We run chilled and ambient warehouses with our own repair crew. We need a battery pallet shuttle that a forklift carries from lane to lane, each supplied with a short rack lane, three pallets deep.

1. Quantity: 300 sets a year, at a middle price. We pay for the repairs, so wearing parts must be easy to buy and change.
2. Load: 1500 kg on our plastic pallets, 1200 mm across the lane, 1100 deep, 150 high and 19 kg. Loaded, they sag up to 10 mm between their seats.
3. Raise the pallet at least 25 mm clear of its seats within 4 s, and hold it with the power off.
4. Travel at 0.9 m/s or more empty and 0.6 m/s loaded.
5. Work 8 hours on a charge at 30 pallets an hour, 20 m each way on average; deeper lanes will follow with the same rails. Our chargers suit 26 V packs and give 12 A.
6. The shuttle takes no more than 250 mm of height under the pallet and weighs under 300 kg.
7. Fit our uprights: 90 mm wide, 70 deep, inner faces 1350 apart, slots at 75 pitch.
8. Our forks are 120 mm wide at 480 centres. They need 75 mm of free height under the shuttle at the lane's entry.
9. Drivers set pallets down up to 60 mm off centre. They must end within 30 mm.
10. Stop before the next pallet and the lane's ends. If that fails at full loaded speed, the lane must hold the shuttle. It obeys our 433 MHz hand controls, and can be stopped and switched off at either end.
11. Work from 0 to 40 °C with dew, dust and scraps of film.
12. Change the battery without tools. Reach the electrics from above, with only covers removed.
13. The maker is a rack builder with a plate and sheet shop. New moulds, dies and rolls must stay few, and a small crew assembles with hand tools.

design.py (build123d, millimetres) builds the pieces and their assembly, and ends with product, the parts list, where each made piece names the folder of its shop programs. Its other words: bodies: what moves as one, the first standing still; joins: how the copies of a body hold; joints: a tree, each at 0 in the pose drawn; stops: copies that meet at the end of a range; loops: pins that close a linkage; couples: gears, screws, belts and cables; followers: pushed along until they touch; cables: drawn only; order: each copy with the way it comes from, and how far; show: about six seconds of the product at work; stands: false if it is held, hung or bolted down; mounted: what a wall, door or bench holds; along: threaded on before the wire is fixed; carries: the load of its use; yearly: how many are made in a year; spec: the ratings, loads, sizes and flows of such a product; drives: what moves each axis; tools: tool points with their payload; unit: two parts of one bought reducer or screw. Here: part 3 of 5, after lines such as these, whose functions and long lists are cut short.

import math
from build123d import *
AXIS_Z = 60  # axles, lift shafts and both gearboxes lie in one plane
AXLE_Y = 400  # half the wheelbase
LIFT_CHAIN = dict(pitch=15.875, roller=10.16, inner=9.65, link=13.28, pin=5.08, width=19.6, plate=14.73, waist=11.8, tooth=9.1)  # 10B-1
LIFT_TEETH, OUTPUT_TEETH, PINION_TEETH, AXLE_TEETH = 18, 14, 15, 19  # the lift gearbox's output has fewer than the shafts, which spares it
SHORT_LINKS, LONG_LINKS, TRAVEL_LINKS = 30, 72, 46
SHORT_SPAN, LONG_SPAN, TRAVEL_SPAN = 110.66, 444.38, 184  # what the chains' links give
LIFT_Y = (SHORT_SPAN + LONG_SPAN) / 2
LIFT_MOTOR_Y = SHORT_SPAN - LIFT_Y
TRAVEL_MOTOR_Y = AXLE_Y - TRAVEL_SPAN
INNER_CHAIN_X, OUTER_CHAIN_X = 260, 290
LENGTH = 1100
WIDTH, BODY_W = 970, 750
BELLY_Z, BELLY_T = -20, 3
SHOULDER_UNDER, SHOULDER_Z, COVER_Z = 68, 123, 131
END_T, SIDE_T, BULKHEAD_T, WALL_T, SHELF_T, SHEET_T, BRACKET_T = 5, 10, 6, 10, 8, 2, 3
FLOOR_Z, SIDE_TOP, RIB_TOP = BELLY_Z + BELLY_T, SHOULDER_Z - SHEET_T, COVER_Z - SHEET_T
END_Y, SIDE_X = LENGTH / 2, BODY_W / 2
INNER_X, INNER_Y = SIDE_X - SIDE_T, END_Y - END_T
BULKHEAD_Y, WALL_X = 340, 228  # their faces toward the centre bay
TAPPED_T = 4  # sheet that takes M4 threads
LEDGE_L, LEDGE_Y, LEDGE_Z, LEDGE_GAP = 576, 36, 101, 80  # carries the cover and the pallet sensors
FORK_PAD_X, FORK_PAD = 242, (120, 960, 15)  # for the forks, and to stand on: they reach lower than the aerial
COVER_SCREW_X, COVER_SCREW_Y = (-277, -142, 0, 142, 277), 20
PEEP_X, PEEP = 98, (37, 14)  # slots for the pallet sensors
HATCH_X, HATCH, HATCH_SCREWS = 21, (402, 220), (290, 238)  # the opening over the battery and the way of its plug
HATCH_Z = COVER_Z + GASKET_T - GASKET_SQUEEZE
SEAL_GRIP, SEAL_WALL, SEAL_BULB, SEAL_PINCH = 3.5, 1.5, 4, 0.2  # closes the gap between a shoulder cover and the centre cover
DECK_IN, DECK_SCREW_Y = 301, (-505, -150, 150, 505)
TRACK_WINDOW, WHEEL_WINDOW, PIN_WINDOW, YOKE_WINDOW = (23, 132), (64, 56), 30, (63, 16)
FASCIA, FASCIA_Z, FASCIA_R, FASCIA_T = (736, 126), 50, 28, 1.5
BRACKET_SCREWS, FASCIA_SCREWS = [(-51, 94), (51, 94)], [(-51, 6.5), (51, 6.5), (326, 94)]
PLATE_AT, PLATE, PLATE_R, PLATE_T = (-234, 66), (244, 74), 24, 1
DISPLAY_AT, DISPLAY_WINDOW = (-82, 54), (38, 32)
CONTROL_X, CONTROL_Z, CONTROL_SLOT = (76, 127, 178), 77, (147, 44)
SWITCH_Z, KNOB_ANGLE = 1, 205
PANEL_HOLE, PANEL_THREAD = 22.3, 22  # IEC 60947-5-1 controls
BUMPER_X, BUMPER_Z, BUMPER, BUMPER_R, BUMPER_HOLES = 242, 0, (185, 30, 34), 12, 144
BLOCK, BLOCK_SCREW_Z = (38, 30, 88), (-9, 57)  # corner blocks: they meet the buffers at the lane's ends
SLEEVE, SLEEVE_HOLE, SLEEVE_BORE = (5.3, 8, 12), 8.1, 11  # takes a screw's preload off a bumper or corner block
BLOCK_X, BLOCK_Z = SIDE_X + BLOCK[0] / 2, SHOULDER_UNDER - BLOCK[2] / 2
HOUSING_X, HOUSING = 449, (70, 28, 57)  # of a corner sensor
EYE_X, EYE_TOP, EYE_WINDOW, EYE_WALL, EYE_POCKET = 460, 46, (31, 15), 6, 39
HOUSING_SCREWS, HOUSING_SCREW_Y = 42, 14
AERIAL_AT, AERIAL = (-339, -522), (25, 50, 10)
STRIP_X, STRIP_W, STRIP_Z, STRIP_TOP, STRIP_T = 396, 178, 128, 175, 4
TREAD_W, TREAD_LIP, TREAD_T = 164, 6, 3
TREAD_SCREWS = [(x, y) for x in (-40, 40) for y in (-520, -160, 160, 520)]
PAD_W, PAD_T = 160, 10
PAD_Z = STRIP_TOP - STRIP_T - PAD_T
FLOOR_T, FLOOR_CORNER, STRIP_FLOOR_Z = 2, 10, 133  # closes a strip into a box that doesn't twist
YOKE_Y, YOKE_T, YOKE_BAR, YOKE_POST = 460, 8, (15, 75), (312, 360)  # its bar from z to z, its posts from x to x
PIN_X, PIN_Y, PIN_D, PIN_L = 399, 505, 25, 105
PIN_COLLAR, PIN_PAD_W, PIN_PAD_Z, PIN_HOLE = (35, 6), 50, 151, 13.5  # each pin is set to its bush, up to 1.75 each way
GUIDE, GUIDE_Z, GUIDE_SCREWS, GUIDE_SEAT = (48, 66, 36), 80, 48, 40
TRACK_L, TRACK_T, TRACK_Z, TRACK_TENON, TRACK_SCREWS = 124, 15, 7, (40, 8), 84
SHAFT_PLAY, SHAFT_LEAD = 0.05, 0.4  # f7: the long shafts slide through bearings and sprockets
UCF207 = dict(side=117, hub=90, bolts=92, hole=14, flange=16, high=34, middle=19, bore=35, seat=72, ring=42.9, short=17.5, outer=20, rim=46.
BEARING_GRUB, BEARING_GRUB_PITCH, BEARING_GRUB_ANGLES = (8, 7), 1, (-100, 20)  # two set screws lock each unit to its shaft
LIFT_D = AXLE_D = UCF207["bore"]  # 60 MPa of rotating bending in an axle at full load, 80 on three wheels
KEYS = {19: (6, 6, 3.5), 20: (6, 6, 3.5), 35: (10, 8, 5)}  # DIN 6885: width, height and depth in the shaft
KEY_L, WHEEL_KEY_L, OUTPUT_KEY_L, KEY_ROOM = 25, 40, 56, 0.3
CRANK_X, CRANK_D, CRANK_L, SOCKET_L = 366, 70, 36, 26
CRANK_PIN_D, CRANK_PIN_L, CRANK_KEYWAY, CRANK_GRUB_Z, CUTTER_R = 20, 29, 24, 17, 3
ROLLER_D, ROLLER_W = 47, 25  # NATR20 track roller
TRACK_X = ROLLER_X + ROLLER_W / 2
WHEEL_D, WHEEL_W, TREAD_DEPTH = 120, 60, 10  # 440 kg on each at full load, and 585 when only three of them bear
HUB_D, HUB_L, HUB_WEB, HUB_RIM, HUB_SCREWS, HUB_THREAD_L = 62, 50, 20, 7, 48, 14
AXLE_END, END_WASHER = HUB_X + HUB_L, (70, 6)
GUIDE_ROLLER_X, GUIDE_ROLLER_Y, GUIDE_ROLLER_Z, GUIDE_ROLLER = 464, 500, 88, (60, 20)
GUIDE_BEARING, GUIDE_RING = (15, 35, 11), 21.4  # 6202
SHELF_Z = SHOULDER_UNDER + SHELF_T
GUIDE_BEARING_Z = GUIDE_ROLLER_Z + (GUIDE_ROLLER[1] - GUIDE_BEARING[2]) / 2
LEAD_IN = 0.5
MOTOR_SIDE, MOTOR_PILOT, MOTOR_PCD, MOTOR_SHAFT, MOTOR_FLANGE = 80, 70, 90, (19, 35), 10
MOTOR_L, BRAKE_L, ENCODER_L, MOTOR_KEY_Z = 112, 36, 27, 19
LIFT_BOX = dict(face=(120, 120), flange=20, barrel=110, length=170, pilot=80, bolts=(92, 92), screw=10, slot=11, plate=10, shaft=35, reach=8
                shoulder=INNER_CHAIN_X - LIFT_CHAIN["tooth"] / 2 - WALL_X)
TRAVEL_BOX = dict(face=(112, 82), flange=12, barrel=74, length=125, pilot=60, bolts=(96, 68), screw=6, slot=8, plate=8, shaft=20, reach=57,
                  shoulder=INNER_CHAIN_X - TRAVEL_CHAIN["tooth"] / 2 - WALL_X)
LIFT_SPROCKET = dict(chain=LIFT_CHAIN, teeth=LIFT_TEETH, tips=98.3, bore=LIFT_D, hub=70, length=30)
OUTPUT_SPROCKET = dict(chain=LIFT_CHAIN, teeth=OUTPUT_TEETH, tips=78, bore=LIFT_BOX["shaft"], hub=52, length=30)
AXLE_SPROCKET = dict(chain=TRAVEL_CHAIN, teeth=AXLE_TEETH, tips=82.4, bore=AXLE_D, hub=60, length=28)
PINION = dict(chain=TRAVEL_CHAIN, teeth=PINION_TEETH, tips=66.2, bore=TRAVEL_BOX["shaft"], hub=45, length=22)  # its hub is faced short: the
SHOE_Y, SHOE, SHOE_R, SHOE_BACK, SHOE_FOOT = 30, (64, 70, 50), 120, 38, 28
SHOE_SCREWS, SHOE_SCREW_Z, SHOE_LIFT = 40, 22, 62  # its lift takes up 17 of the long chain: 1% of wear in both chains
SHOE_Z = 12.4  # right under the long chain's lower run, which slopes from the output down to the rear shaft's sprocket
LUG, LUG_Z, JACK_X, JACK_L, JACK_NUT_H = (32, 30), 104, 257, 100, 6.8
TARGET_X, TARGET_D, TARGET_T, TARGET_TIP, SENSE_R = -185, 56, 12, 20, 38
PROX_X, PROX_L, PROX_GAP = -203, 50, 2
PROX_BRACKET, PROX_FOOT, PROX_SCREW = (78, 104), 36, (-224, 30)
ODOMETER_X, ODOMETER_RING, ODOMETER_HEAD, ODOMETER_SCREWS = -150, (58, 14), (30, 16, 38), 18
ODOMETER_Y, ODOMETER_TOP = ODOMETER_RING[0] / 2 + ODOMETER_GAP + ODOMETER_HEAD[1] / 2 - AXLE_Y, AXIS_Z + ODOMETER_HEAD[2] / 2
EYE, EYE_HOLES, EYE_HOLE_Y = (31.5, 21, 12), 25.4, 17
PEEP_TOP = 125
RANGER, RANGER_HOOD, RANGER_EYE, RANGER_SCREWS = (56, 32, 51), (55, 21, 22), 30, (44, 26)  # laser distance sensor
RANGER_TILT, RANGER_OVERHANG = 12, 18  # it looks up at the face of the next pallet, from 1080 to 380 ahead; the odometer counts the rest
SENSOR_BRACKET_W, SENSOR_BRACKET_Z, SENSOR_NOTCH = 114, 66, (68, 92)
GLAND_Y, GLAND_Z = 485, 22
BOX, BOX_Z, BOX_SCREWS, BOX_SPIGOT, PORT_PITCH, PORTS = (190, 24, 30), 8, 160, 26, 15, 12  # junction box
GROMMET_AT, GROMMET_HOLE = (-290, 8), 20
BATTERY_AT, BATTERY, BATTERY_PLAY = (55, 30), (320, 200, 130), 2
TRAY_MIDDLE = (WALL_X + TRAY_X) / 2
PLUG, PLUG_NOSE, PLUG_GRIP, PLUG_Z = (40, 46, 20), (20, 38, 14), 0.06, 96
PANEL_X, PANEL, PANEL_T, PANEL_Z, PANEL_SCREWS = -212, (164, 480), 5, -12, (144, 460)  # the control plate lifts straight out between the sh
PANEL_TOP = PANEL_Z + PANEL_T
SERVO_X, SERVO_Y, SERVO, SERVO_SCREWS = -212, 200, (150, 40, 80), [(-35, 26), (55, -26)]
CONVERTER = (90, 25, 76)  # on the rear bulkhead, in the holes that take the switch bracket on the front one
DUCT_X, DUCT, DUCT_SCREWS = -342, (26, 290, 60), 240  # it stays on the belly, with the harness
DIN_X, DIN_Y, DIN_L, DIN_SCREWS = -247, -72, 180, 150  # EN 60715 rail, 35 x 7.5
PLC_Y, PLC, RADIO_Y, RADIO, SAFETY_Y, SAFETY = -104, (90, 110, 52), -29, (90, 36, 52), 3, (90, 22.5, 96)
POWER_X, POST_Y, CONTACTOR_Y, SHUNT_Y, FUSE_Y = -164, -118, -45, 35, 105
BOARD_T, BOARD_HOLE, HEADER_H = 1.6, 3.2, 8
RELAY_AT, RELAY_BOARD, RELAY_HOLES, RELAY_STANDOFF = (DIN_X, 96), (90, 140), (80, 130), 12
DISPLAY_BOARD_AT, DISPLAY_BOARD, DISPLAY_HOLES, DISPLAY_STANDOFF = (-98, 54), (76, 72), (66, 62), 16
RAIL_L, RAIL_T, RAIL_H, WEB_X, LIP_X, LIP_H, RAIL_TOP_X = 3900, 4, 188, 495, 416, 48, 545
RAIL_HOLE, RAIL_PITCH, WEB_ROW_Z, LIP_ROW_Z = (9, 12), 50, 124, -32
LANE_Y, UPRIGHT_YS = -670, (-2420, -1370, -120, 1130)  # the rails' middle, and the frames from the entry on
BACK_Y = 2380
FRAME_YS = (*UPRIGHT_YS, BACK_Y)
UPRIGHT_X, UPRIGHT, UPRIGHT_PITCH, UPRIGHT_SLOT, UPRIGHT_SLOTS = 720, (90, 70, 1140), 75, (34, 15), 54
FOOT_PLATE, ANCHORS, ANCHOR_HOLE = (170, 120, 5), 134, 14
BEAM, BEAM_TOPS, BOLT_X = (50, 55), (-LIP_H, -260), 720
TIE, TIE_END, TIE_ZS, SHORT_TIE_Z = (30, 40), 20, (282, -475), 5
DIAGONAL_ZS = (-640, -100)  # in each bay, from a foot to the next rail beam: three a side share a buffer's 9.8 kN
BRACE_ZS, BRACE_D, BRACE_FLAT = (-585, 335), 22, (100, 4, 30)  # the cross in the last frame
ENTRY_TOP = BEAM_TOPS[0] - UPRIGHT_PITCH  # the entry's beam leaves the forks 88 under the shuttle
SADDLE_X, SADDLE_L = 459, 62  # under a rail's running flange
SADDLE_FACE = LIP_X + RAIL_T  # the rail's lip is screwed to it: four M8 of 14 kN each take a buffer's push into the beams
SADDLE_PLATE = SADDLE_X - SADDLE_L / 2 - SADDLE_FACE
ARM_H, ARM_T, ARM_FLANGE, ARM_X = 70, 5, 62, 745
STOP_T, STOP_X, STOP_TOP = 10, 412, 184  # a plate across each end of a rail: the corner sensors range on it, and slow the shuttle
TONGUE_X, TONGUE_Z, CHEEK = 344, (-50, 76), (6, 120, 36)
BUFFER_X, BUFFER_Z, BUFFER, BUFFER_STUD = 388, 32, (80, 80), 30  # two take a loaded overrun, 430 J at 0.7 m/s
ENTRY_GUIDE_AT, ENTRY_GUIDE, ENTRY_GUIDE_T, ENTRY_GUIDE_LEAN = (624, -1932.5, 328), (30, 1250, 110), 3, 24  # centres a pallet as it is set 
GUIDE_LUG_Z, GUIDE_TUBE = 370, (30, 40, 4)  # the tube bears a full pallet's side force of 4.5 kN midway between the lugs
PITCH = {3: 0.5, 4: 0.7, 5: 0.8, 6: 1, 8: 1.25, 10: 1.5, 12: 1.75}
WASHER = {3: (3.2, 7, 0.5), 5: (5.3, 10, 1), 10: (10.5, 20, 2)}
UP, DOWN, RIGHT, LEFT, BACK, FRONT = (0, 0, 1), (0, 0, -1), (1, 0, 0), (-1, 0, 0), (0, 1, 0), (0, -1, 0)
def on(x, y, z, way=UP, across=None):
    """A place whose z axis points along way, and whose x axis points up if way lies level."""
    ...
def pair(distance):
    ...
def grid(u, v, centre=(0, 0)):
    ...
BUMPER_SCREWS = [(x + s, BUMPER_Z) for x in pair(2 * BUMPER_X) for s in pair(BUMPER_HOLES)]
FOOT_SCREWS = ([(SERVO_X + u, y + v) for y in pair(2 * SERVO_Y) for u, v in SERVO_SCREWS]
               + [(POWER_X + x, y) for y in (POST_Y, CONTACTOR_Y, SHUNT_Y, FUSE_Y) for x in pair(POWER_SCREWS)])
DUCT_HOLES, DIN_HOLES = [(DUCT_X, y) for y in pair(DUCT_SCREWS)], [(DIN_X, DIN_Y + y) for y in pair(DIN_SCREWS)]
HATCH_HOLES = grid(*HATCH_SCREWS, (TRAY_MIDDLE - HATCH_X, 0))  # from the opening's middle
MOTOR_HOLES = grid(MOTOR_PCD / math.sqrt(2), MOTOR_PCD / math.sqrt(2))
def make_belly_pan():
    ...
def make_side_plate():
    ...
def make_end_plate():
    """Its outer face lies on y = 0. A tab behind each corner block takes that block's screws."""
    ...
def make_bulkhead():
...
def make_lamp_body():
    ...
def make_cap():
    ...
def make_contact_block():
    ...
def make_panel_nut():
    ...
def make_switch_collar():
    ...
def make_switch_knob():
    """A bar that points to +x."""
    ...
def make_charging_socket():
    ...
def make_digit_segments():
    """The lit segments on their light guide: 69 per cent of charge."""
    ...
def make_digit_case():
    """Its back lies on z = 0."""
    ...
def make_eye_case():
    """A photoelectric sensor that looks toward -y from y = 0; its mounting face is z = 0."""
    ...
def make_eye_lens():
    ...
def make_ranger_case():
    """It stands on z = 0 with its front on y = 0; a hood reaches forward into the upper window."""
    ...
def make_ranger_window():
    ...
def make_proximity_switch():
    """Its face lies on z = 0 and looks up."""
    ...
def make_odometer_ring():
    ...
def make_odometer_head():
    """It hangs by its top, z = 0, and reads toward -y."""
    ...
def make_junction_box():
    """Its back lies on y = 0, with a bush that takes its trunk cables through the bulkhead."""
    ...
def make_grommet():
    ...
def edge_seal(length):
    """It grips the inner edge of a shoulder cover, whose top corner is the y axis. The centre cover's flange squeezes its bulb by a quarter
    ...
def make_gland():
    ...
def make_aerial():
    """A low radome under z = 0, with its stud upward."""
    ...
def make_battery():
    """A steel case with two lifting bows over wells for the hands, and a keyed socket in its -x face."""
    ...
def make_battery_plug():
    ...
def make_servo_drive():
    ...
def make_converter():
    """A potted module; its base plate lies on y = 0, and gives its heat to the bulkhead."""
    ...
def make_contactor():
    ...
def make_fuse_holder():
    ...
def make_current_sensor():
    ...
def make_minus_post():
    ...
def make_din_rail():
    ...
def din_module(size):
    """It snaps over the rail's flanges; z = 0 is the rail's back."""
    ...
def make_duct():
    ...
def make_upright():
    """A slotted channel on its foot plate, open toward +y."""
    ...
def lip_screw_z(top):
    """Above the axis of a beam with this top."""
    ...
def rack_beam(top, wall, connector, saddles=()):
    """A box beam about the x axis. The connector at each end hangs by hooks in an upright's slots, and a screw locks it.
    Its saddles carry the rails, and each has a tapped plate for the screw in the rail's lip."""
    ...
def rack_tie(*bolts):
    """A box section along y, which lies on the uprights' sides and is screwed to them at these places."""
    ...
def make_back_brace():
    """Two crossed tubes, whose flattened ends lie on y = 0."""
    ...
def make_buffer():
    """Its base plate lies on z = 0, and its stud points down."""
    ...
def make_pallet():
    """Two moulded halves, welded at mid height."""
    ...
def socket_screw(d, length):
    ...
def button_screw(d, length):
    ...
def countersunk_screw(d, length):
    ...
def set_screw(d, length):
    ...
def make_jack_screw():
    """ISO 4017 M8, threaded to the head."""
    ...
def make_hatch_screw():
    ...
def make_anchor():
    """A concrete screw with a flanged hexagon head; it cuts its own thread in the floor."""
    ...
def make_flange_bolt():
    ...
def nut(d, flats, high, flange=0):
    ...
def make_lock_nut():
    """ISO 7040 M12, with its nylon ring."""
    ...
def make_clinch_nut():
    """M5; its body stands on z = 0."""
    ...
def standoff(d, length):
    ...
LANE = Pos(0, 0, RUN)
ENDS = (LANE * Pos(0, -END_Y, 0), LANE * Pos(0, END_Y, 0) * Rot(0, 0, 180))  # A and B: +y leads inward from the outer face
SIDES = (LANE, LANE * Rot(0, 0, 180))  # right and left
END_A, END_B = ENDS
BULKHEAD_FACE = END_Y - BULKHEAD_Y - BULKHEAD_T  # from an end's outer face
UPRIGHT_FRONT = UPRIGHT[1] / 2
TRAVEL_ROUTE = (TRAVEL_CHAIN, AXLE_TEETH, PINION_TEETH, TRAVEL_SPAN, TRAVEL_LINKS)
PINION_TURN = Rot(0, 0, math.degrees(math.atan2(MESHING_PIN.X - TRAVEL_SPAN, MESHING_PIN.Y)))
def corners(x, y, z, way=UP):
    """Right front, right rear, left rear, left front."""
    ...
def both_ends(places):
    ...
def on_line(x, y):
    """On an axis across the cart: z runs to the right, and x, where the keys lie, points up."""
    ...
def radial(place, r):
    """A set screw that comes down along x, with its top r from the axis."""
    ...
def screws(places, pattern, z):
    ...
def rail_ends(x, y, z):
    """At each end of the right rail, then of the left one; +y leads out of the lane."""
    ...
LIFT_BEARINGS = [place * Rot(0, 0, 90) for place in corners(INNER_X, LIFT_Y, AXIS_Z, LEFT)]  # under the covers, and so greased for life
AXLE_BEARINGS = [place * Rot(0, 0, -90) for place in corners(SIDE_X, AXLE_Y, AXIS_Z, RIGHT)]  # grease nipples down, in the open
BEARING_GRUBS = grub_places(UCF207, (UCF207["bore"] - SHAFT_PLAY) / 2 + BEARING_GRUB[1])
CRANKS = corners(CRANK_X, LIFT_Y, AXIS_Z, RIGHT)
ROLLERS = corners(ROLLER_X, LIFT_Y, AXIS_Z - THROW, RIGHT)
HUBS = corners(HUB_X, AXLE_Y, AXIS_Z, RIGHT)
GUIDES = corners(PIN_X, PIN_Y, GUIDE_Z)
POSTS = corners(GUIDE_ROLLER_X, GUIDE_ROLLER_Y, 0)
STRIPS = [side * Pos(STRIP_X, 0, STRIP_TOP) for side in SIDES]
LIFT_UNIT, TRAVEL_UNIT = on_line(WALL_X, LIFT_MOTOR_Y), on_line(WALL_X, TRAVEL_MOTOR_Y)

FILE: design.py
MOTORS = [LIFT_UNIT * Pos(0, 0, -LIFT_BOX["length"]), TRAVEL_UNIT * Pos(0, 0, -TRAVEL_BOX["length"])]
LIFT_SPROCKETS = [on_line(INNER_CHAIN_X, LIFT_MOTOR_Y), on_line(OUTER_CHAIN_X, LIFT_MOTOR_Y), on_line(INNER_CHAIN_X, -LIFT_Y), on_line(OUTER_CHAIN_X, LIFT_Y)]
AXLE_WHEEL, PINION_WHEEL = on_line(INNER_CHAIN_X, AXLE_Y), on_line(INNER_CHAIN_X, TRAVEL_MOTOR_Y) * PINION_TURN
HUB_MIDDLE = Pos(0, 0, 10)  # of a sprocket, from its teeth
CONTROLS = [on(x, 0, CONTROL_Z, FRONT) for x in CONTROL_X] + [on(0, 0, SWITCH_Z, FRONT, RIGHT)]  # lamp, stop, reset, power
PALLET_EYES = both_ends([on(x, LEDGE_Y, PEEP_TOP, FRONT, LEFT) for x in pair(2 * PEEP_X)])
LOWER_EYES = both_ends([Pos(0, END_T, SENSOR_BRACKET_Z)])
CORNER_EYES = both_ends([Pos(x, EYE_WALL, EYE_TOP) for x in pair(2 * EYE_X)])
EYES = PALLET_EYES + LOWER_EYES + CORNER_EYES
EYE_SCREWS = [on(x, EYE_HOLE_Y, -EYE[2], DOWN) for x in pair(EYE_HOLES)]
RANGER_AT = Pos(0, END_T, SENSOR_BRACKET_Z) * ranger_seat() * Pos(0, -RANGER_OVERHANG, 0)
RANGERS = both_ends([RANGER_AT])
CONVERTER_AT = LANE * Pos(PROX_SCREW[0], BULKHEAD_Y, AXIS_Z)
DIGITS_AT = END_A * on(DISPLAY_AT[0], DISPLAY_STANDOFF, DISPLAY_AT[1], FRONT, RIGHT)
SWITCHES = [LANE * on(TARGET_X - PROX_GAP, -LIFT_Y, AXIS_Z + z, RIGHT) for z in pair(2 * SENSE_R)]
PANEL_FACE, HATCH_AT = LANE * Pos(0, 0, PANEL_TOP), LANE * Pos(HATCH_X, BATTERY_AT[1], 0)
SLEEVES = (both_ends([on(x, -FASCIA_T, z, FRONT) for x, z in BUMPER_SCREWS])
           + both_ends([on(x, 0, z, FRONT) for x in pair(2 * BLOCK_X) for z in BLOCK_SCREW_Z]))
SEAL_L, END_SEAL_L = 2 * YOKE_Y - YOKE_WINDOW[1], INNER_Y - YOKE_Y - YOKE_WINDOW[1] / 2  # the yokes go down between them
LIFT_BOLTS = screws(LIFT_BEARINGS, grid(UCF207["bolts"], UCF207["bolts"]), 0)
RAIL_SIDES = [LANE * Pos(0, LANE_Y, 0) * Rot(0, 0, angle) for angle in (0, 180)]
ARMS = [LANE * Pos(0, y - UPRIGHT_FRONT - ARM_T, WEB_ROW_Z) * Rot(0, angle, 0) for angle in (0, 180) for y in UPRIGHT_YS]
CHEEKS = rail_ends(LIP_X + RAIL_T, 0, LIP_ROW_Z) + rail_ends(WEB_X + RAIL_T, 0, WEB_ROW_Z)
BEAMS = [(y, top) for top in BEAM_TOPS for y in UPRIGHT_YS[1:]] + [(UPRIGHT_YS[0], ENTRY_TOP)]
TIE_INNER, TIE_OUTER = (UPRIGHT_X + x for x in pair(UPRIGHT[0] + TIE[0]))
DIAGONAL_RISE = DIAGONAL_ZS[1] - DIAGONAL_ZS[0]
BAYS = [(a, b - a) for a, b in zip(UPRIGHT_YS, UPRIGHT_YS[1:])]  # where each starts, and its length
DIAGONALS = [LANE * Pos(x, y, DIAGONAL_ZS[0]) * Rot(math.degrees(math.atan2(DIAGONAL_RISE, bay)), 0, 0) for y, bay in BAYS for x in (TIE_OUTER, -TIE_OUTER)]
INNER_BOLTS = [(y, z) for z in TIE_ZS for y in FRAME_YS]
OUTER_BOLTS = [(y, SHORT_TIE_Z) for y in UPRIGHT_YS[:2]] + [bolt for y, bay in BAYS for bolt in zip((y, y + bay), DIAGONAL_ZS)]
UPRIGHTS = [Pos(x, y, 0) * Rot(0, 0, 180 if y == BACK_Y else 0) for x in (UPRIGHT_X, -UPRIGHT_X) for y in FRAME_YS]
ENTRY_GUIDES = [LANE * Pos(0, *ENTRY_GUIDE_AT[1:]) * Rot(0, 0, angle) * Pos(ENTRY_GUIDE_AT[0], 0, 0) * Rot(0, ENTRY_GUIDE_LEAN, 0) for angle in (0, 180)]


if __name__ == "__main__":
    belly_pan, side_plate, end_plate, bulkhead, drive_wall = make_belly_pan(), make_side_plate(), make_end_plate(), make_bulkhead(), make_drive_wall()
    corner_shelf, cover_ledge, battery_wall, odometer_lug = make_corner_shelf(), make_cover_ledge(), make_battery_wall(), make_odometer_lug()
    battery_stop, jack_lug, corner_rib, fork_pad = make_battery_stop(), make_jack_lug(), make_corner_rib(), make_fork_pad()
    shoulder_cover, centre_cover, battery_hatch, hatch_gasket = make_shoulder_cover(), make_centre_cover(), make_battery_hatch(), make_hatch_gasket()
    fascia_a, fascia_b, name_plate, bumper, corner_block = make_fascia_a(), make_fascia_b(), make_name_plate(), make_bumper(), make_corner_block()
    right_housing, left_housing, sensor_bracket = make_right_sensor_housing(), make_left_sensor_housing(), make_sensor_bracket()
    strip_channel, strip_cap, track_pad, pin_pad, tread_plate = make_strip_channel(), make_strip_cap(), make_track_pad(), make_pin_pad(), make_tread_plate()
    strip_floor, yoke = make_strip_floor(), make_yoke()
    roller_track, guide_pin, guide_block, guide_bush = make_roller_track(), make_guide_pin(), make_guide_block(), make_guide_bush()

    lift_shaft, axle, eccentric, wheel_hub, wheel, end_washer = make_lift_shaft(), make_axle(), make_eccentric(), make_wheel_hub(), make_wheel(), make_end_washer()
    guide_roller, roller_post, chain_shoe = make_guide_roller(), make_roller_post(), make_chain_shoe()
    travel_nut_plate, lift_nut_plate = make_nut_plate(), make_lift_nut_plate()
    lift_target, switch_bracket, control_plate = make_lift_target(), make_switch_bracket(), make_control_plate()
    relay_board, display_board = make_relay_board(), make_display_board()
    rail, rail_arm, end_stop, upright, pallet = make_rail(), make_rail_arm(), make_end_stop(), make_upright(), make_pallet()
    tie, short_tie, back_brace, anchor = rack_tie(*FRAME_YS), rack_tie(*UPRIGHT_YS[:2]), make_back_brace(), make_anchor()
    short_diagonal, diagonal = (rack_tie(0, math.hypot(bay, DIAGONAL_RISE)) for _, bay in BAYS[:2])
    stop_cheek, buffer, entry_guide, guide_tube, guide_lug = make_stop_cheek(), make_buffer(), make_entry_guide(), make_guide_tube(), make_guide_lug()
    rail_beam, entry_beam = (rack_beam(top, 4, 190, pair(2 * SADDLE_X)) for top in (BEAM_TOPS[0], ENTRY_TOP))
    beam = rack_beam(BEAM_TOPS[1], 1.5, 80)

    lift_housing, axle_housing = bearing_housing(UCF207, nipple=False), bearing_housing(UCF207, nipple=True)
    outer_ring, inner_ring = bearing_outer_ring(UCF207), bearing_inner_ring(UCF207)
    roller_inner, roller_outer, circlip, bore_circlip = make_track_roller_inner(), make_track_roller_outer(), make_circlip(), make_bore_circlip()
    guide_inner, guide_outer = ring(GUIDE_BEARING[0], GUIDE_RING, GUIDE_BEARING[2]), ring(GUIDE_RING + 0.1, *GUIDE_BEARING[1:])
    lift_key, output_key, wheel_key = key(LIFT_D, KEY_L), key(LIFT_D, OUTPUT_KEY_L), key(AXLE_D, WHEEL_KEY_L)
    axle_key, pinion_key = key(AXLE_D, KEY_L), key(PINION["bore"], KEY_L)
    motor_key = key(MOTOR_SHAFT[0], KEY_L)
    lift_sprocket, output_sprocket = sprocket(**LIFT_SPROCKET), sprocket(**OUTPUT_SPROCKET)
    axle_sprocket, pinion = sprocket(**AXLE_SPROCKET), sprocket(**PINION)
    short_chain = roller_chain(LIFT_CHAIN, LIFT_TEETH, OUTPUT_TEETH, SHORT_SPAN, SHORT_LINKS)
    long_chain = roller_chain(LIFT_CHAIN, OUTPUT_TEETH, LIFT_TEETH, LONG_SPAN, LONG_LINKS)
    travel_chain = roller_chain(*TRAVEL_ROUTE)
    motor_housing, stator, rotor, brake, encoder = make_motor_housing(), make_motor_stator(), make_motor_rotor(), make_motor_brake(), make_motor_encoder()
    lift_case, lift_output, travel_case = gearbox_case(LIFT_BOX), gearbox_output(LIFT_BOX), gearbox_case(TRAVEL_BOX)
    travel_output, sun = gearbox_output(TRAVEL_BOX), make_gearbox_input()
    bezel, lamp_body, cap, contact_block, panel_nut = make_button_bezel(), make_lamp_body(), make_cap(), make_contact_block(), make_panel_nut()
    switch_collar, switch_knob, charging_socket = make_switch_collar(), make_switch_knob(), make_charging_socket()
    digit_case, digit_segments = make_digit_case(), make_digit_segments()
    eye_case, eye_lens, ranger_case = make_eye_case(), make_eye_lens(), make_ranger_case()
    ranger_window, proximity_switch = make_ranger_window(), make_proximity_switch()
    odometer_ring, odometer_head, junction_box = make_odometer_ring(), make_odometer_head(), make_junction_box()
    grommet, gland, aerial, cover_seal, end_seal = make_grommet(), make_gland(), make_aerial(), edge_seal(SEAL_L), edge_seal(END_SEAL_L)
    battery, battery_plug, servo_drive, contactor, fuse_holder = make_battery(), make_battery_plug(), make_servo_drive(), make_contactor(), make_fuse_holder()
    current_sensor, minus_post, din_rail, converter = make_current_sensor(), make_minus_post(), make_din_rail(), make_converter()
    plc, radio, safety_relay, duct = din_module(PLC), din_module(RADIO), din_module(SAFETY), make_duct()
    socket = {size: socket_screw(*size) for size in ((3, 6), (3, 16), (4, 8), (4, 12), (5, 10), (5, 12), (5, 16), (5, 20), (5, 30), (6, 20),
                                                     (6, 30), (8, 30), (8, 50), (10, 30), (10, 40), (12, 30), (12, 45))}
    button = {size: button_screw(*size) for size in ((4, 6), (4, 8), (4, 16), (5, 10), (6, 16), (8, 16), (8, 20), (8, 40), (10, 25))}
    sunk = {size: countersunk_screw(*size) for size in ((4, 8), (6, 20), (8, 25))}
    grub = {size: set_screw(*size) for size in ((6, 6), (6, 10), (6, 12), BEARING_GRUB)}
    bracket_nut = nut(4, 7, 5)
    flange_bolt, flange_nut, rail_nut, plain_nut, thin_nut = make_flange_bolt(), nut(8, 13, 8, 17.9), nut(6, 10, 6, 14.2), nut(8, 13, JACK_NUT_H), nut(12, 18, 6)
    lock_nut, clinch_nut, sleeve, jack_screw, hatch_screw = make_lock_nut(), make_clinch_nut(), ring(*SLEEVE), make_jack_screw(), make_hatch_screw()
    washer = {d: ring(*size) for d, size in WASHER.items()}
    panel_standoff, relay_standoff, display_standoff = standoff(5, PANEL_Z - BELLY_Z), standoff(3, RELAY_STANDOFF), standoff(3, DISPLAY_STANDOFF)

    assembly = Compound(children=[
        LANE * Pos(0, 0, BELLY_Z) * belly_pan,  # Belly pan-1
        *[side * Pos(INNER_X, 0, 0) * side_plate for side in SIDES],  # Side plate
        *[end * end_plate for end in ENDS],  # End plate
        *[LANE * Pos(0, y, 0) * bulkhead for y in pair(2 * BULKHEAD_Y + BULKHEAD_T)],  # Bulkhead
        LANE * Pos(WALL_X, 0, 0) * drive_wall,  # Drive wall-1
        *[side * on(SIDE_X, s * INNER_Y, SHELF_Z - SHELF_T / 2, (0, 0, s)) * corner_shelf for side in SIDES for s in (-1, 1)],  # Corner shelf
        *[side * on(SIDE_X, s * INNER_Y, BLOCK_Z, (0, 0, s)) * corner_rib for side in SIDES for s in (-1, 1)],  # Corner rib
        *[end * Pos(0, LEDGE_Y, RIB_TOP) * cover_ledge for end in ENDS],  # Cover ledge
        *[LANE * Pos(TRAY_MIDDLE, BATTERY_AT[1], RIB_TOP) * Rot(0, 0, angle) * Pos(0, BATTERY[1] / 2 + BATTERY_PLAY, 0) * battery_wall for angle in (180, 0)],  # Battery wall
        *[LANE * Pos(BATTERY_AT[0] + x, BATTERY_AT[1], FLOOR_Z) * battery_stop for x in pair(BATTERY[0] + 2 * BATTERY_PLAY + BRACKET_T)],  # Battery stop
        LANE * Pos(WALL_X + WALL_T, SHOE_Y, LUG_Z) * jack_lug,  # Jack lug-1
        END_A * Pos(ODOMETER_X, BULKHEAD_FACE, ODOMETER_TOP) * odometer_lug,  # Odometer lug-1
        *[side * Pos(FORK_PAD_X, 0, BELLY_Z) * fork_pad for side in SIDES],  # Fork pad

        *[place * lift_housing for place in LIFT_BEARINGS],  # Lift bearing housing
        *[place * outer_ring for place in LIFT_BEARINGS],  # Lift bearing outer ring
        *[place * inner_ring for place in LIFT_BEARINGS],  # Lift bearing inner ring
        *[place * spot * grub[BEARING_GRUB] for place in LIFT_BEARINGS for spot in BEARING_GRUBS],  # Lift bearing set screw
        *[place * on(0, 0, -SIDE_T, DOWN) * socket[12, 45] for place in LIFT_BOLTS],  # Lift bearing screw
        *[place * Pos(0, 0, UCF207["flange"]) * lock_nut for place in LIFT_BOLTS],  # Lift bearing nut
        *[on_line(0, y) * lift_shaft for y in pair(2 * LIFT_Y)],  # Lift shaft
        *[place * eccentric for place in CRANKS],  # Eccentric
        *[place * Pos(0, 0, SOCKET_L / 2) * lift_key for place in CRANKS],  # Eccentric key
        *[radial(place * Pos(0, 0, CRANK_GRUB_Z), key_top(LIFT_D) + 12) * grub[6, 12] for place in CRANKS],  # Eccentric set screw
        *[place * Pos(0, 0, CRANK_L) * sunk[8, 25] for place in CRANKS],  # Eccentric screw
        *[place * roller_inner for place in ROLLERS],  # Track roller inner ring
        *[place * roller_outer for place in ROLLERS],  # Track roller outer ring
        *[place * Pos(0, 0, ROLLER_W) * circlip for place in ROLLERS],  # Circlip
        on_line(TARGET_X, -LIFT_Y) * lift_target,  # Lift target-1
        radial(on_line(TARGET_X + TARGET_T / 2, -LIFT_Y), (LIFT_D - SHAFT_PLAY) / 2 + 10) * grub[6, 10],  # Target set screw-1
        LANE * Pos(PROX_X + BRACKET_T, -BULKHEAD_Y, AXIS_Z) * switch_bracket,  # Switch bracket-1
        *[LANE * on(PROX_SCREW[0], BRACKET_T - BULKHEAD_Y, AXIS_Z + z, BACK) * socket[5, 10] for z in pair(2 * PROX_SCREW[1])],  # Switch bracket screw
        *[place * proximity_switch for place in SWITCHES],  # Proximity switch
        *[place * Pos(0, 0, PROX_X - TARGET_X + PROX_GAP + z) * thin_nut for z in (-6, BRACKET_T) for place in SWITCHES],  # Switch nut

        LIFT_UNIT * lift_case,  # Lift gearbox case-1
        LIFT_UNIT * lift_output,  # Lift gearbox output-1
        MOTORS[0] * sun,  # Lift gearbox input-1
        LIFT_UNIT * Pos(0, 0, WALL_T) * lift_nut_plate,  # Lift nut plate-1
        *[place * socket[10, 40] for place in screws([LIFT_UNIT * Rot(180, 0, 0)], grid(*LIFT_BOX["bolts"]), LIFT_BOX["flange"])],  # Lift gearbox screw
        TRAVEL_UNIT * travel_case,  # Travel gearbox case-1
        TRAVEL_UNIT * PINION_TURN * travel_output,  # Travel gearbox output-1
        MOTORS[1] * sun,  # Travel gearbox input-1
        TRAVEL_UNIT * Pos(0, 0, WALL_T) * travel_nut_plate,  # Nut plate-1
        *[place * socket[6, 30] for place in screws([TRAVEL_UNIT * Rot(180, 0, 0)], grid(*TRAVEL_BOX["bolts"]), TRAVEL_BOX["flange"])],  # Travel gearbox screw
        *[place * motor_housing for place in MOTORS],  # Motor housing
        *[place * stator for place in MOTORS],  # Motor stator
        *[place * rotor for place in MOTORS],  # Motor rotor
        *[place * Pos(0, 0, MOTOR_KEY_Z) * motor_key for place in MOTORS],  # Motor key
        *[place * brake for place in MOTORS],  # Motor brake
        *[place * encoder for place in MOTORS],  # Motor encoder
        *[place * socket[6, 20] for place in screws([motor * Rot(180, 0, 0) for motor in MOTORS], MOTOR_HOLES, MOTOR_FLANGE)],  # Motor screw

        *[place * output_sprocket for place in LIFT_SPROCKETS[:2]],  # Output sprocket
        *[place * lift_sprocket for place in LIFT_SPROCKETS[2:]],  # Lift sprocket
        on_line((INNER_CHAIN_X + OUTER_CHAIN_X) / 2 + 0.5, LIFT_MOTOR_Y) * HUB_MIDDLE * output_key,  # Output key-1
        *[place * HUB_MIDDLE * lift_key for place in LIFT_SPROCKETS[2:]],  # Lift sprocket key
        *[radial(place * Pos(0, 0, OUTPUT_SPROCKET["length"] / 2), key_top(LIFT_D) + 6) * grub[6, 6] for place in LIFT_SPROCKETS[:2]],  # Output set screw
        *[radial(place * Pos(0, 0, LIFT_SPROCKET["length"] / 2), key_top(LIFT_D) + 10) * grub[6, 10] for place in LIFT_SPROCKETS[2:]],  # Lift sprocket set screw
        LANE * on(INNER_CHAIN_X, -LIFT_Y, AXIS_Z, RIGHT, BACK) * short_chain,  # Short lift chain-1
        LANE * on(OUTER_CHAIN_X, LIFT_MOTOR_Y, AXIS_Z, RIGHT, BACK) * long_chain,  # Long lift chain-1
        LANE * Pos(WALL_X + WALL_T, SHOE_Y, SHOE_Z) * chain_shoe,  # Chain shoe-1
        *[LANE * on(WALL_X, SHOE_Y + y, SHOE_SCREW_Z, LEFT) * socket[8, 30] for y in pair(SHOE_SCREWS)],  # Shoe screw
        LANE * Pos(JACK_X, SHOE_Y, LUG_Z + SHELF_T) * jack_screw,  # Jack screw-1
        LANE * Pos(JACK_X, SHOE_Y, LUG_Z - JACK_NUT_H) * plain_nut,  # Jack nut-1
        PINION_WHEEL * pinion,  # Pinion-1
        PINION_WHEEL * HUB_MIDDLE * pinion_key,  # Pinion key-1
        radial(PINION_WHEEL * Pos(0, 0, PINION["length"] / 2), key_top(PINION["bore"]) + 10) * grub[6, 10],  # Pinion set screw-1
        AXLE_WHEEL * axle_sprocket,  # Axle sprocket-1
        AXLE_WHEEL * HUB_MIDDLE * axle_key,  # Axle sprocket key-1
        radial(AXLE_WHEEL * Pos(0, 0, AXLE_SPROCKET["length"] / 2), key_top(AXLE_D) + 10) * grub[6, 10],  # Axle sprocket set screw-1
        LANE * on(INNER_CHAIN_X, AXLE_Y, AXIS_Z, LEFT, FRONT) * travel_chain,  # Travel chain-1

        *[place * axle_housing for place in AXLE_BEARINGS],  # Axle bearing housing
        *[place * outer_ring for place in AXLE_BEARINGS],  # Axle bearing outer ring
        *[place * inner_ring for place in AXLE_BEARINGS],  # Axle bearing inner ring
        *[place * spot * grub[BEARING_GRUB] for place in AXLE_BEARINGS for spot in BEARING_GRUBS],  # Axle bearing set screw
        *[place * socket[12, 30] for place in screws(AXLE_BEARINGS, grid(UCF207["bolts"], UCF207["bolts"]), UCF207["flange"])],  # Axle bearing screw
        *[on_line(0, y) * axle for y in pair(2 * AXLE_Y)],  # Axle
        *[place * wheel_hub for place in HUBS],  # Wheel hub
        *[place * wheel for place in HUBS],  # Wheel
        *[place * wheel_key for place in corners(AXLE_END - WHEEL_KEY_L / 2 - LEAD_IN, AXLE_Y, AXIS_Z, RIGHT)],  # Wheel key
        *[place * Pos(0, 0, HUB_L) * end_washer for place in HUBS],  # End washer
        *[place * Pos(0, 0, HUB_L + END_WASHER[1]) * button[10, 25] for place in HUBS],  # Wheel screw
        *[place * Pos(0, y, HUB_L + END_WASHER[1]) * button[6, 16] for place in HUBS for y in pair(HUB_SCREWS)],  # Hub screw
        on_line(ODOMETER_X, -AXLE_Y) * odometer_ring,  # Odometer ring-1
        radial(on_line(ODOMETER_X, -AXLE_Y), (AXLE_D - SHAFT_PLAY) / 2 + 10) * grub[6, 10],  # Odometer set screw-1
        LANE * Pos(ODOMETER_X, ODOMETER_Y, ODOMETER_TOP) * odometer_head,  # Odometer head-1
        *[LANE * Pos(ODOMETER_X + x, ODOMETER_Y, ODOMETER_TOP + TAPPED_T) * socket[4, 12] for x in pair(ODOMETER_SCREWS)],  # Odometer screw
        *[place * Pos(0, 0, SHELF_Z) * roller_post for place in POSTS],  # Roller post
        *[place * Pos(0, 0, GUIDE_ROLLER_Z) * guide_roller for place in POSTS],  # Guide roller
        *[place * Pos(0, 0, GUIDE_BEARING_Z) * guide_inner for place in POSTS],  # Guide bearing inner ring
        *[place * Pos(0, 0, GUIDE_BEARING_Z) * guide_outer for place in POSTS],  # Guide bearing outer ring
        *[place * Pos(0, 0, GUIDE_BEARING_Z) * bore_circlip for place in POSTS],  # Bore circlip
        *[place * Pos(0, 0, GUIDE_BEARING_Z + GUIDE_BEARING[2]) * flange_bolt for place in POSTS],  # Roller bolt
        *[place * on(0, 0, SHOULDER_UNDER, DOWN) * flange_nut for place in POSTS],  # Roller nut

        *[place * strip_channel for place in STRIPS],  # Strip channel
        *[place * Pos(0, y, 0) * strip_cap for place in STRIPS for y in pair(LENGTH - STRIP_T)],  # Strip cap
        *[place * track_pad for place in corners(STRIP_X, LIFT_Y, PAD_Z)],  # Track pad
        *[place * pin_pad for place in corners(PIN_X, PIN_Y, PIN_PAD_Z)],  # Pin pad
        *[side * Pos(STRIP_X, 0, STRIP_FLOOR_Z) * strip_floor for side in SIDES],  # Strip floor
        *[LANE * Pos(0, y, 0) * yoke for y in pair(2 * YOKE_Y)],  # Yoke
        *[place * tread_plate for place in STRIPS],  # Tread plate
        *[place * sunk[4, 8] for place in screws(STRIPS, TREAD_SCREWS, TREAD_T)],  # Tread screw
        *[place * roller_track for place in corners(TRACK_X, LIFT_Y, 0)],  # Roller track
        *[place * Pos(0, y, PAD_T) * sunk[8, 25] for place in corners(TRACK_X, LIFT_Y, PAD_Z) for y in pair(TRACK_SCREWS)],  # Track screw
        *[place * guide_pin for place in corners(PIN_X, PIN_Y, PIN_PAD_Z)],  # Guide pin
        *[place * washer[10] for place in corners(PIN_X, PIN_Y, PIN_PAD_Z + PAD_T)],  # Pin washer
        *[place * socket[10, 30] for place in corners(PIN_X, PIN_Y, PIN_PAD_Z + PAD_T + WASHER[10][2])],  # Pin screw
        *[place * guide_block for place in GUIDES],  # Guide block
        *[place * Pos(0, 0, GUIDE[2]) * guide_bush for place in GUIDES],  # Guide bush
        *[place * on(GUIDE_SEAT - GUIDE[0] / 2, y, GUIDE[2] / 2, RIGHT) * socket[8, 50] for place in GUIDES for y in pair(GUIDE_SCREWS)],  # Guide block screw

        *[side * Pos(WIDTH / 2, 0, SHOULDER_Z) * shoulder_cover for side in SIDES],  # Shoulder cover
        *[side * Pos(SIDE_X - SIDE_T / 2, y, SHOULDER_Z) * button[5, 10] for side in SIDES for y in DECK_SCREW_Y],  # Shoulder screw
        *[side * Pos(DECK_IN, 0, SHOULDER_Z) * cover_seal for side in SIDES],  # Cover seal
        *[place * end_seal for place in corners(DECK_IN, INNER_Y - END_SEAL_L / 2, SHOULDER_Z)],  # End seal
        LANE * Pos(0, 0, COVER_Z) * centre_cover,  # Centre cover-1
        *[place * button[4, 8] for place in both_ends([Pos(x, COVER_SCREW_Y, COVER_Z) for x in COVER_SCREW_X])],  # Cover screw
        HATCH_AT * Pos(0, 0, COVER_Z) * hatch_gasket,  # Hatch gasket-1
        HATCH_AT * Pos(0, 0, HATCH_Z) * battery_hatch,  # Battery hatch-1
        *[HATCH_AT * on(x, y, RIB_TOP - BRACKET_T, DOWN) * clinch_nut for x, y in HATCH_HOLES],  # Hatch nut
        *[HATCH_AT * Pos(x, y, HATCH_Z + SHEET_T) * hatch_screw for x, y in HATCH_HOLES],  # Hatch screw
        END_A * fascia_a,  # Fascia A-1
        END_B * fascia_b,  # Fascia B-1
        *[place * button[4, 8] for place in both_ends([on(x, -FASCIA_T, z, FRONT) for x, z in FASCIA_SCREWS])],  # Fascia screw
        *[place * button[4, 16] for place in both_ends([on(x, -FASCIA_T, z, FRONT) for x, z in BRACKET_SCREWS])],  # Sensor bracket screw
        *[place * bracket_nut for place in both_ends([on(x, END_T + TAPPED_T, z, BACK) for x, z in BRACKET_SCREWS])],  # Sensor bracket nut
        END_A * Pos(PLATE_AT[0], -FASCIA_T, PLATE_AT[1]) * name_plate,  # Name plate-1
        *[place * bumper for place in both_ends([on(x, -FASCIA_T, BUMPER_Z, FRONT, RIGHT) for x in pair(2 * BUMPER_X)])],  # Bumper
        *[place * corner_block for place in both_ends([on(x, 0, BLOCK_Z, FRONT) for x in pair(2 * BLOCK_X)])],  # Corner block
        *[place * sleeve for place in SLEEVES],  # Sleeve
        *[place * Pos(0, 0, SLEEVE[2]) * washer[5] for place in SLEEVES],  # Sleeve washer
        *[place * Pos(0, 0, SLEEVE[2] + WASHER[5][2]) * socket[5, 20] for place in SLEEVES],  # Sleeve screw
        *[end * Pos(HOUSING_X, 0, SHOULDER_UNDER) * right_housing for end in ENDS],  # Right sensor housing
        *[end * Pos(-HOUSING_X, 0, SHOULDER_UNDER) * left_housing for end in ENDS],  # Left sensor housing
        *[place * socket[5, 16] for place in both_ends([Pos(x + s, HOUSING_SCREW_Y, SHELF_Z) for x in pair(2 * HOUSING_X) for s in pair(HOUSING_SCREWS)])],  # Sensor housing screw
        *[end * Pos(0, END_T, SENSOR_BRACKET_Z) * sensor_bracket for end in ENDS],  # Sensor bracket

        *[place * eye_case for place in EYES],  # Light sensor
        *[place * eye_lens for place in EYES],  # Light sensor lens
        *[eye * place * washer[3] for eye in EYES for place in EYE_SCREWS],  # Light sensor washer
        *[eye * place * Pos(0, 0, WASHER[3][2]) * socket[3, 16] for eye in EYES for place in EYE_SCREWS],  # Light sensor screw
        *[place * ranger_case for place in RANGERS],  # Distance sensor
        *[place * ranger_window for place in RANGERS],  # Distance sensor window
        *[place * on(x, RANGER_SCREWS[1], -TAPPED_T, DOWN) * socket[4, 12] for place in RANGERS for x in pair(RANGER_SCREWS[0])],  # Distance sensor screw
        *[end * CONTROLS[0] * lamp_body for end in ENDS],  # Run lamp
        *[end * CONTROLS[0] * cap for end in ENDS],  # Run lamp lens
        *[end * CONTROLS[1] * bezel for end in ENDS],  # Stop button
        *[end * CONTROLS[1] * cap for end in ENDS],  # Stop button cap
        *[end * CONTROLS[2] * bezel for end in ENDS],  # Reset button
        *[end * CONTROLS[2] * cap for end in ENDS],  # Reset button cap
        *[end * CONTROLS[3] * switch_collar for end in ENDS],  # Power switch
        *[end * CONTROLS[3] * Rot(0, 0, KNOB_ANGLE) * switch_knob for end in ENDS],  # Power switch knob
        *[place * on(0, 0, -END_T, DOWN) * panel_nut for place in both_ends(CONTROLS)],  # Panel nut
        *[place * contact_block for place in both_ends(CONTROLS[1:])],  # Contact block
        END_B * on(DISPLAY_AT[0], -FASCIA_T, DISPLAY_AT[1], FRONT) * charging_socket,  # Charging socket-1
        END_B * on(DISPLAY_AT[0], 0, DISPLAY_AT[1], BACK) * panel_nut,  # Socket nut-1
        *[END_A * on(x, 0, z, BACK) * display_standoff for x, z in grid(*DISPLAY_HOLES, DISPLAY_BOARD_AT)],  # Display standoff
        END_A * on(DISPLAY_BOARD_AT[0], DISPLAY_STANDOFF, DISPLAY_BOARD_AT[1], BACK, LEFT) * display_board,  # Display board-1
        *[END_A * on(x, DISPLAY_STANDOFF + BOARD_T, z, BACK) * socket[3, 6] for x, z in grid(*DISPLAY_HOLES, DISPLAY_BOARD_AT)],  # Display screw
        DIGITS_AT * digit_case,  # Display-1
        DIGITS_AT * digit_segments,  # Display segments-1
        *[end * Pos(0, BULKHEAD_FACE, BOX_Z) * junction_box for end in ENDS],  # Junction box
        *[place * socket[4, 12] for place in both_ends([on(x, END_Y - BULKHEAD_Y, BOX_Z, BACK) for x in pair(BOX_SCREWS)])],  # Junction box screw
        *[LANE * on(GROMMET_AT[0], s * (BULKHEAD_Y + BULKHEAD_T / 2), GROMMET_AT[1], (0, -s, 0)) * grommet for s in (-1, 1)],  # Grommet
        *[place * gland for place in corners(SIDE_X, GLAND_Y, GLAND_Z, RIGHT)],  # Cable gland
        LANE * Pos(*AERIAL_AT, BELLY_Z) * aerial,  # Aerial-1
        LANE * Pos(*AERIAL_AT, FLOOR_Z) * thin_nut,  # Aerial nut-1

        LANE * Pos(*BATTERY_AT, FLOOR_Z) * battery,  # Battery-1

        LANE * Pos(BATTERY_AT[0] - BATTERY[0] / 2, BATTERY_AT[1], PLUG_Z) * battery_plug,  # Battery plug-1
        *[place * panel_standoff for place in screws([LANE], grid(*PANEL_SCREWS, (PANEL_X, 0)), BELLY_Z)],  # Plate standoff
        LANE * Pos(PANEL_X, 0, PANEL_Z) * control_plate,  # Control plate-1
        *[place * socket[5, 12] for place in screws([PANEL_FACE], grid(*PANEL_SCREWS, (PANEL_X, 0)), 0)],  # Plate screw
        *[PANEL_FACE * Pos(SERVO_X, y, 0) * servo_drive for y in pair(2 * SERVO_Y)],  # Servo drive
        PANEL_FACE * Pos(POWER_X, POST_Y, 0) * minus_post,  # Minus post-1
        PANEL_FACE * Pos(POWER_X, CONTACTOR_Y, 0) * contactor,  # Contactor-1
        PANEL_FACE * Pos(POWER_X, SHUNT_Y, 0) * current_sensor,  # Current sensor-1
        PANEL_FACE * Pos(POWER_X, FUSE_Y, 0) * fuse_holder,  # Main fuse-1
        *[place * socket[4, 8] for place in screws([PANEL_FACE], FOOT_SCREWS, BRACKET_T)],  # Foot screw
        LANE * Pos(DUCT_X, 0, FLOOR_Z) * duct,  # Cable duct-1
        PANEL_FACE * Pos(DIN_X, DIN_Y, 0) * din_rail,  # DIN rail-1
        *[place * button[4, 6] for place in screws([LANE], DUCT_HOLES, FLOOR_Z + 1.5) + screws([PANEL_FACE], DIN_HOLES, 1)],  # Duct and rail screw
        PANEL_FACE * Pos(DIN_X, PLC_Y, 0) * plc,  # PLC-1
        PANEL_FACE * Pos(DIN_X, RADIO_Y, 0) * radio,  # Radio receiver-1
        PANEL_FACE * Pos(DIN_X, SAFETY_Y, 0) * safety_relay,  # Safety relay-1
        *[place * relay_standoff for place in screws([LANE], grid(*RELAY_HOLES, RELAY_AT), PANEL_Z)],  # Relay standoff
        LANE * Pos(*RELAY_AT, PANEL_Z + RELAY_STANDOFF) * relay_board,  # Relay board-1
        *[place * socket[3, 6] for place in screws([LANE], grid(*RELAY_HOLES, RELAY_AT), PANEL_Z + RELAY_STANDOFF + BOARD_T)],  # Relay board screw
        CONVERTER_AT * converter,  # Converter-1
        *[CONVERTER_AT * on(0, -CONVERTER[1], z, FRONT) * socket[5, 30] for z in pair(2 * PROX_SCREW[1])],  # Converter screw

        *[place * upright for place in UPRIGHTS],  # Upright
        *[place * Pos(x, 0, FOOT_PLATE[2]) * anchor for place in UPRIGHTS for x in pair(ANCHORS)],  # Floor anchor
        *[LANE * Pos(0, y, BEAM_TOPS[0] - BEAM[1] / 2) * rail_beam for y in UPRIGHT_YS[1:]],  # Rail beam
        *[LANE * Pos(0, y, BEAM_TOPS[1] - BEAM[1] / 2) * beam for y in UPRIGHT_YS[1:]],  # Beam
        LANE * Pos(0, UPRIGHT_YS[0], ENTRY_TOP - BEAM[1] / 2) * entry_beam,  # Entry beam-1
        *[LANE * on(x, y - UPRIGHT_FRONT - 4, top - BEAM[1] / 2, FRONT) * button[8, 16] for y, top in BEAMS for x in pair(2 * BOLT_X)],  # Beam screw
        *[LANE * Pos(x, 0, z) * tie for z in TIE_ZS for x in (TIE_INNER, -TIE_INNER)],  # Tie
        *[LANE * on(s * (TIE_INNER - TIE[0] / 2), y, z, (-s, 0, 0)) * button[8, 40] for s in (1, -1) for y, z in INNER_BOLTS],  # Tie screw
        *[LANE * Pos(x, 0, SHORT_TIE_Z) * short_tie for x in (TIE_OUTER, -TIE_OUTER)],  # Short tie
        *[place * short_diagonal for place in DIAGONALS[:2]],  # Short diagonal
        *[place * diagonal for place in DIAGONALS[2:]],  # Diagonal
        *[LANE * on(s * (TIE_OUTER + TIE[0] / 2), y, z, (s, 0, 0)) * button[8, 40] for s in (1, -1) for y, z in OUTER_BOLTS],  # Diagonal screw
        LANE * Pos(0, BACK_Y + UPRIGHT_FRONT, sum(BRACE_ZS) / 2) * back_brace,  # Back brace-1
        *[LANE * on(x, BACK_Y + UPRIGHT_FRONT + BRACE_FLAT[1], z, BACK) * button[8, 16] for x in pair(2 * BOLT_X) for z in BRACE_ZS],  # Brace screw
        *[place * Pos(WEB_X + RAIL_T, 0, 0) * rail_arm for place in ARMS],  # Rail arm
        *[place * on(BOLT_X, 0, z, FRONT) * button[8, 16] for place in ARMS for z in pair(ARM_H / 2)],  # Arm screw
        *[place * Pos(WEB_X, 0, 0) * rail for place in RAIL_SIDES],  # Rail
        *[place * on(WEB_X, ARM_T + UPRIGHT_FRONT, 0, LEFT) * sunk[6, 20] for place in ARMS],  # Rail screw
        *[place * on(WEB_X + RAIL_T + ARM_T, ARM_T + UPRIGHT_FRONT, 0, RIGHT) * rail_nut for place in ARMS],  # Rail nut
        *[LANE * on(s * LIP_X, y, LIP_ROW_Z, (-s, 0, 0)) * button[8, 16] for s in (1, -1) for y in UPRIGHT_YS],  # Lip screw
        *[side * Pos(0, y, 0) * end_stop for side in RAIL_SIDES for y in pair(RAIL_L + STOP_T)],  # End stop
        *[place * stop_cheek for place in CHEEKS],  # Stop cheek
        *[place * on(-RAIL_T, y, 0, LEFT) * button[8, 20] for place in CHEEKS for y in stop_screws()],  # End stop screw
        *[place * on(CHEEK[0], y, 0, RIGHT) * flange_nut for place in CHEEKS for y in stop_screws()],  # End stop nut
        *[place * on(0, 0, 0, FRONT) * buffer for place in rail_ends(BUFFER_X, 0, BUFFER_Z)],  # Buffer
        *[place * on(0, 0, 0, BACK) * lock_nut for place in rail_ends(BUFFER_X, STOP_T, BUFFER_Z)],  # Buffer nut
        *[place * entry_guide for place in ENTRY_GUIDES],  # Entry guide
        *[place * guide_tube for place in ENTRY_GUIDES],  # Guide tube
        *[LANE * Pos(0, y - UPRIGHT_FRONT - ARM_T / 2, GUIDE_LUG_Z) * Rot(0, 0, angle) * guide_lug for angle in (0, 180) for y in UPRIGHT_YS[:2]],  # Guide lug
        *[LANE * on(x, y - UPRIGHT_FRONT - ARM_T, GUIDE_LUG_Z + z, FRONT) * button[8, 16] for x in pair(2 * BOLT_X) for y in UPRIGHT_YS[:2] for z in pair(ARM_H / 2)],  # Guide lug screw
        LANE * Pos(0, 0, RAIL_H) * pallet,  # Pallet-1
    ])


# ================================================================ the product

def copies(name, *numbers):
    return [f"{name}-{number}" for number in numbers]


def run(name, count, k=0):
    """The k-th run of count copies: those of one end, side or corner."""
    return copies(name, *range(k * count + 1, (k + 1) * count + 1))


def twos(names, *corners):
    """Both copies at each of these corners, of pieces that have two to a corner."""
    return [copy for name in names for n in corners for copy in run(name, 2, n - 1)]


def sets(names, *numbers):
    return [copy for name in names for copy in copies(name, *numbers)]


def made(name, material, finish, **more):
    return {name: {"folder": name.lower().replace(" ", "_"), "material": material, "finish": finish, **more}}


def bought(name, what, finish=None, material=None, grams=None, **more):
    given = {"bought": what, "finish": finish, "material": material, "grams": grams, **more}
    return {name: {word: value for word, value in given.items() if value is not None}}


def standard(what, *names, **more):
    return {name: {"bought": what, **more} for name in names}


def thread(d, start, end, male=False, pitch=None):
    return {"male": male, "d": d, "pitch": pitch or PITCH[d], "from": list(start), "to": list(end)}


def barrel(length):
    return [thread(PANEL_THREAD, (0, 0, 0), (0, 0, -length), True, 1.5)]


def bearing_unit(name, grease):
    what = f"flanged bearing unit UCF207, shaft {UCF207['bore']}, bolts {UCF207['bolts']} apart, {grease}"
    (d, length), holes = BEARING_GRUB, zip(grub_places(UCF207, UCF207["rim"] / 2), grub_places(UCF207, UCF207["bore"] / 2))
    tapped = [thread(d, *[[round(v, 2) for v in end.position] for end in hole], pitch=BEARING_GRUB_PITCH) for hole in holes]
    return {**bought(f"{name} bearing housing", what, "green paint", "cast iron", 1020),
            **bought(f"{name} bearing outer ring", what, "steel", "bearing steel 100Cr6", 264),
            **bought(f"{name} bearing inner ring", what, "steel", "bearing steel 100Cr6", 212, threads=tapped),
            **bought(f"{name} bearing set screw", what, "blackened steel", "steel", 2, threads=[thread(d, (0, 0, 0), (0, 0, -length), True, BEARING_GRUB_PITCH)])}


def stock_sprocket(name, s, code):
    z = s["length"] / 2
    what = f"sprocket {code}, {s['teeth']} teeth, bore {s['bore']}, keyway {KEYS[s['bore']][0]}, {s['length']} long"
    return bought(name, what, "blackened steel", C45, threads=[thread(6, (s["hub"] / 2, 0, z), (key_top(s["bore"]) + KEY_ROOM, 0, z))])


def stock_key(name, d, length):
    return bought(name, f"parallel key DIN 6885 B {KEYS[d][0]} x {KEYS[d][1]} x {length}", "steel", C45)


def saddle_threads(top):
    return [thread(8, (s * SADDLE_FACE, 0, lip_screw_z(top)), (s * (SADDLE_FACE + SADDLE_PLATE), 0, lip_screw_z(top))) for s in (-1, 1)]


def gearbox(name, box, what, grams):
    holes = [thread(6, (x, y, -box["length"]), (x, y, 16 - box["length"])) for x, y in MOTOR_HOLES]
    return {**bought(f"{name} gearbox case", what, "dark grey paint", "steel", grams[0], threads=holes),
            **bought(f"{name} gearbox output", what, "steel", "steel", grams[1]),
            **bought(f"{name} gearbox input", what, "steel", "steel", grams[2])}


S235, S355, C45, ALUMINIUM, ALUMINIUM_SHEET = "mild steel S235", "structural steel S355", "steel C45", "aluminium 6061-T6", "aluminium 5052-H32"
WHITE, NAVY, ORANGE, RACK_BLUE = "#ecebe8 paint", "#1c1840 paint", "#ff6a14 paint", "#10309c paint"
BLACK, GREY, ZINC = "black plastic", "#b9b9bd plastic", "zinc steel"
MOTOR = "brushless servo motor 24 V 600 W 30 A, 80 frame, 3000 rpm, 1.9 N m, with spring brake and encoder"
EYE_NAME, RANGER_NAME = "time-of-flight photoelectric sensor 24 V 30 mA, 0.03 to 1.8 m, PNP, red light", "laser distance sensor 24 V 80 mA, 0.1 to 4 m"
LAMP_NAME, STOP_NAME, RESET_NAME = "pilot lamp 22 mm, green LED 24 V 20 mA", "push button 22 mm, red, latching", "push button 22 mm, yellow"
SWITCH_NAME, DISPLAY_NAME = "rotary switch 22 mm, 2 positions, 0 and I, maintained", "LED display, 2 digits of 7 segments, 0.8 inch, red, common cathode, 18 pins"
ROLLER_NAME = "needle track roller NATR20, 20 x 47 x 25"
WHEEL_NAME = f"drive wheel {WHEEL_D} x {WHEEL_W}, hard polyurethane 60 Shore D cast on a steel centre, bore {AXLE_D} H7 with keyway, two M6 in the hub, 700 kg"
SEAL_NAME = f"edge seal for {SHEET_T} mm sheet, EPDM on a steel clip, with a sponge bulb of {SEAL_BULB} at its side"

PIECES = {
    **made("Belly pan", S235, WHITE), **made("Side plate", S235, WHITE), **made("End plate", S235, WHITE),
    **made("Bulkhead", S235, WHITE), **made("Drive wall", S235, WHITE), **made("Corner shelf", S235, WHITE),
    **made("Cover ledge", S235, WHITE), **made("Battery wall", S235, WHITE), **made("Battery stop", S235, WHITE), **made("Jack lug", S235, WHITE),
    **made("Corner rib", S235, WHITE), **made("Odometer lug", S235, WHITE), **made("Fork pad", "rubber EPDM", "black rubber"),
    **made("Shoulder cover", "steel DC01", WHITE), **made("Centre cover", ALUMINIUM_SHEET, "polished aluminium"),
    **made("Battery hatch", ALUMINIUM_SHEET, "polished aluminium"), **made("Hatch gasket", "foam", "black rubber"),
    **made("Fascia A", ALUMINIUM_SHEET, NAVY), **made("Fascia B", ALUMINIUM_SHEET, NAVY), **made("Name plate", "acrylic", "#f5aaa0 plastic"),
    **made("Bumper", "rubber EPDM", "black rubber"), **made("Corner block", "acetal (POM)", BLACK),
    **made("Right sensor housing", ALUMINIUM, "#18181a paint"), **made("Left sensor housing", ALUMINIUM, "#18181a paint"), **made("Sensor bracket", S235, ZINC),
    **made("Strip channel", S235, WHITE), **made("Strip cap", S235, WHITE), **made("Track pad", S235, WHITE), **made("Pin pad", S235, WHITE),
    **made("Strip floor", S235, WHITE), **made("Yoke", S235, WHITE),
    **made("Tread plate", ALUMINIUM_SHEET, "aluminium"), **made("Roller track", "wear steel 450 HB", "blackened steel"),
    **made("Guide pin", C45, "steel"), **made("Guide block", ALUMINIUM, "aluminium"),
    **made("Lift shaft", C45, "steel"), **made("Axle", C45, "steel"), **made("Eccentric", "alloy steel 42CrMo4", "blackened steel"),
    **made("End washer", S235, ZINC), **made("Guide roller", "acetal (POM)", "#e8e2cf plastic"), **made("Roller post", C45, "blackened steel"),
    **made("Nut plate", S235, ZINC), **made("Lift nut plate", S235, ZINC), **made("Chain shoe", "acetal (POM)", BLACK),
    **made("Lift target", S235, ZINC), **made("Switch bracket", S235, ZINC),
    **made("Control plate", ALUMINIUM_SHEET, "aluminium"), **made("Relay board", "FR4", "green plastic"), **made("Display board", "FR4", "green plastic"),
    **made("Rail", S355, ZINC), **made("Rail arm", S235, ORANGE), **made("End stop", S355, ORANGE), **made("Stop cheek", S355, ORANGE),
    **made("Entry guide", S235, ORANGE), **made("Guide tube", S355, ORANGE), **made("Guide lug", S235, ORANGE),
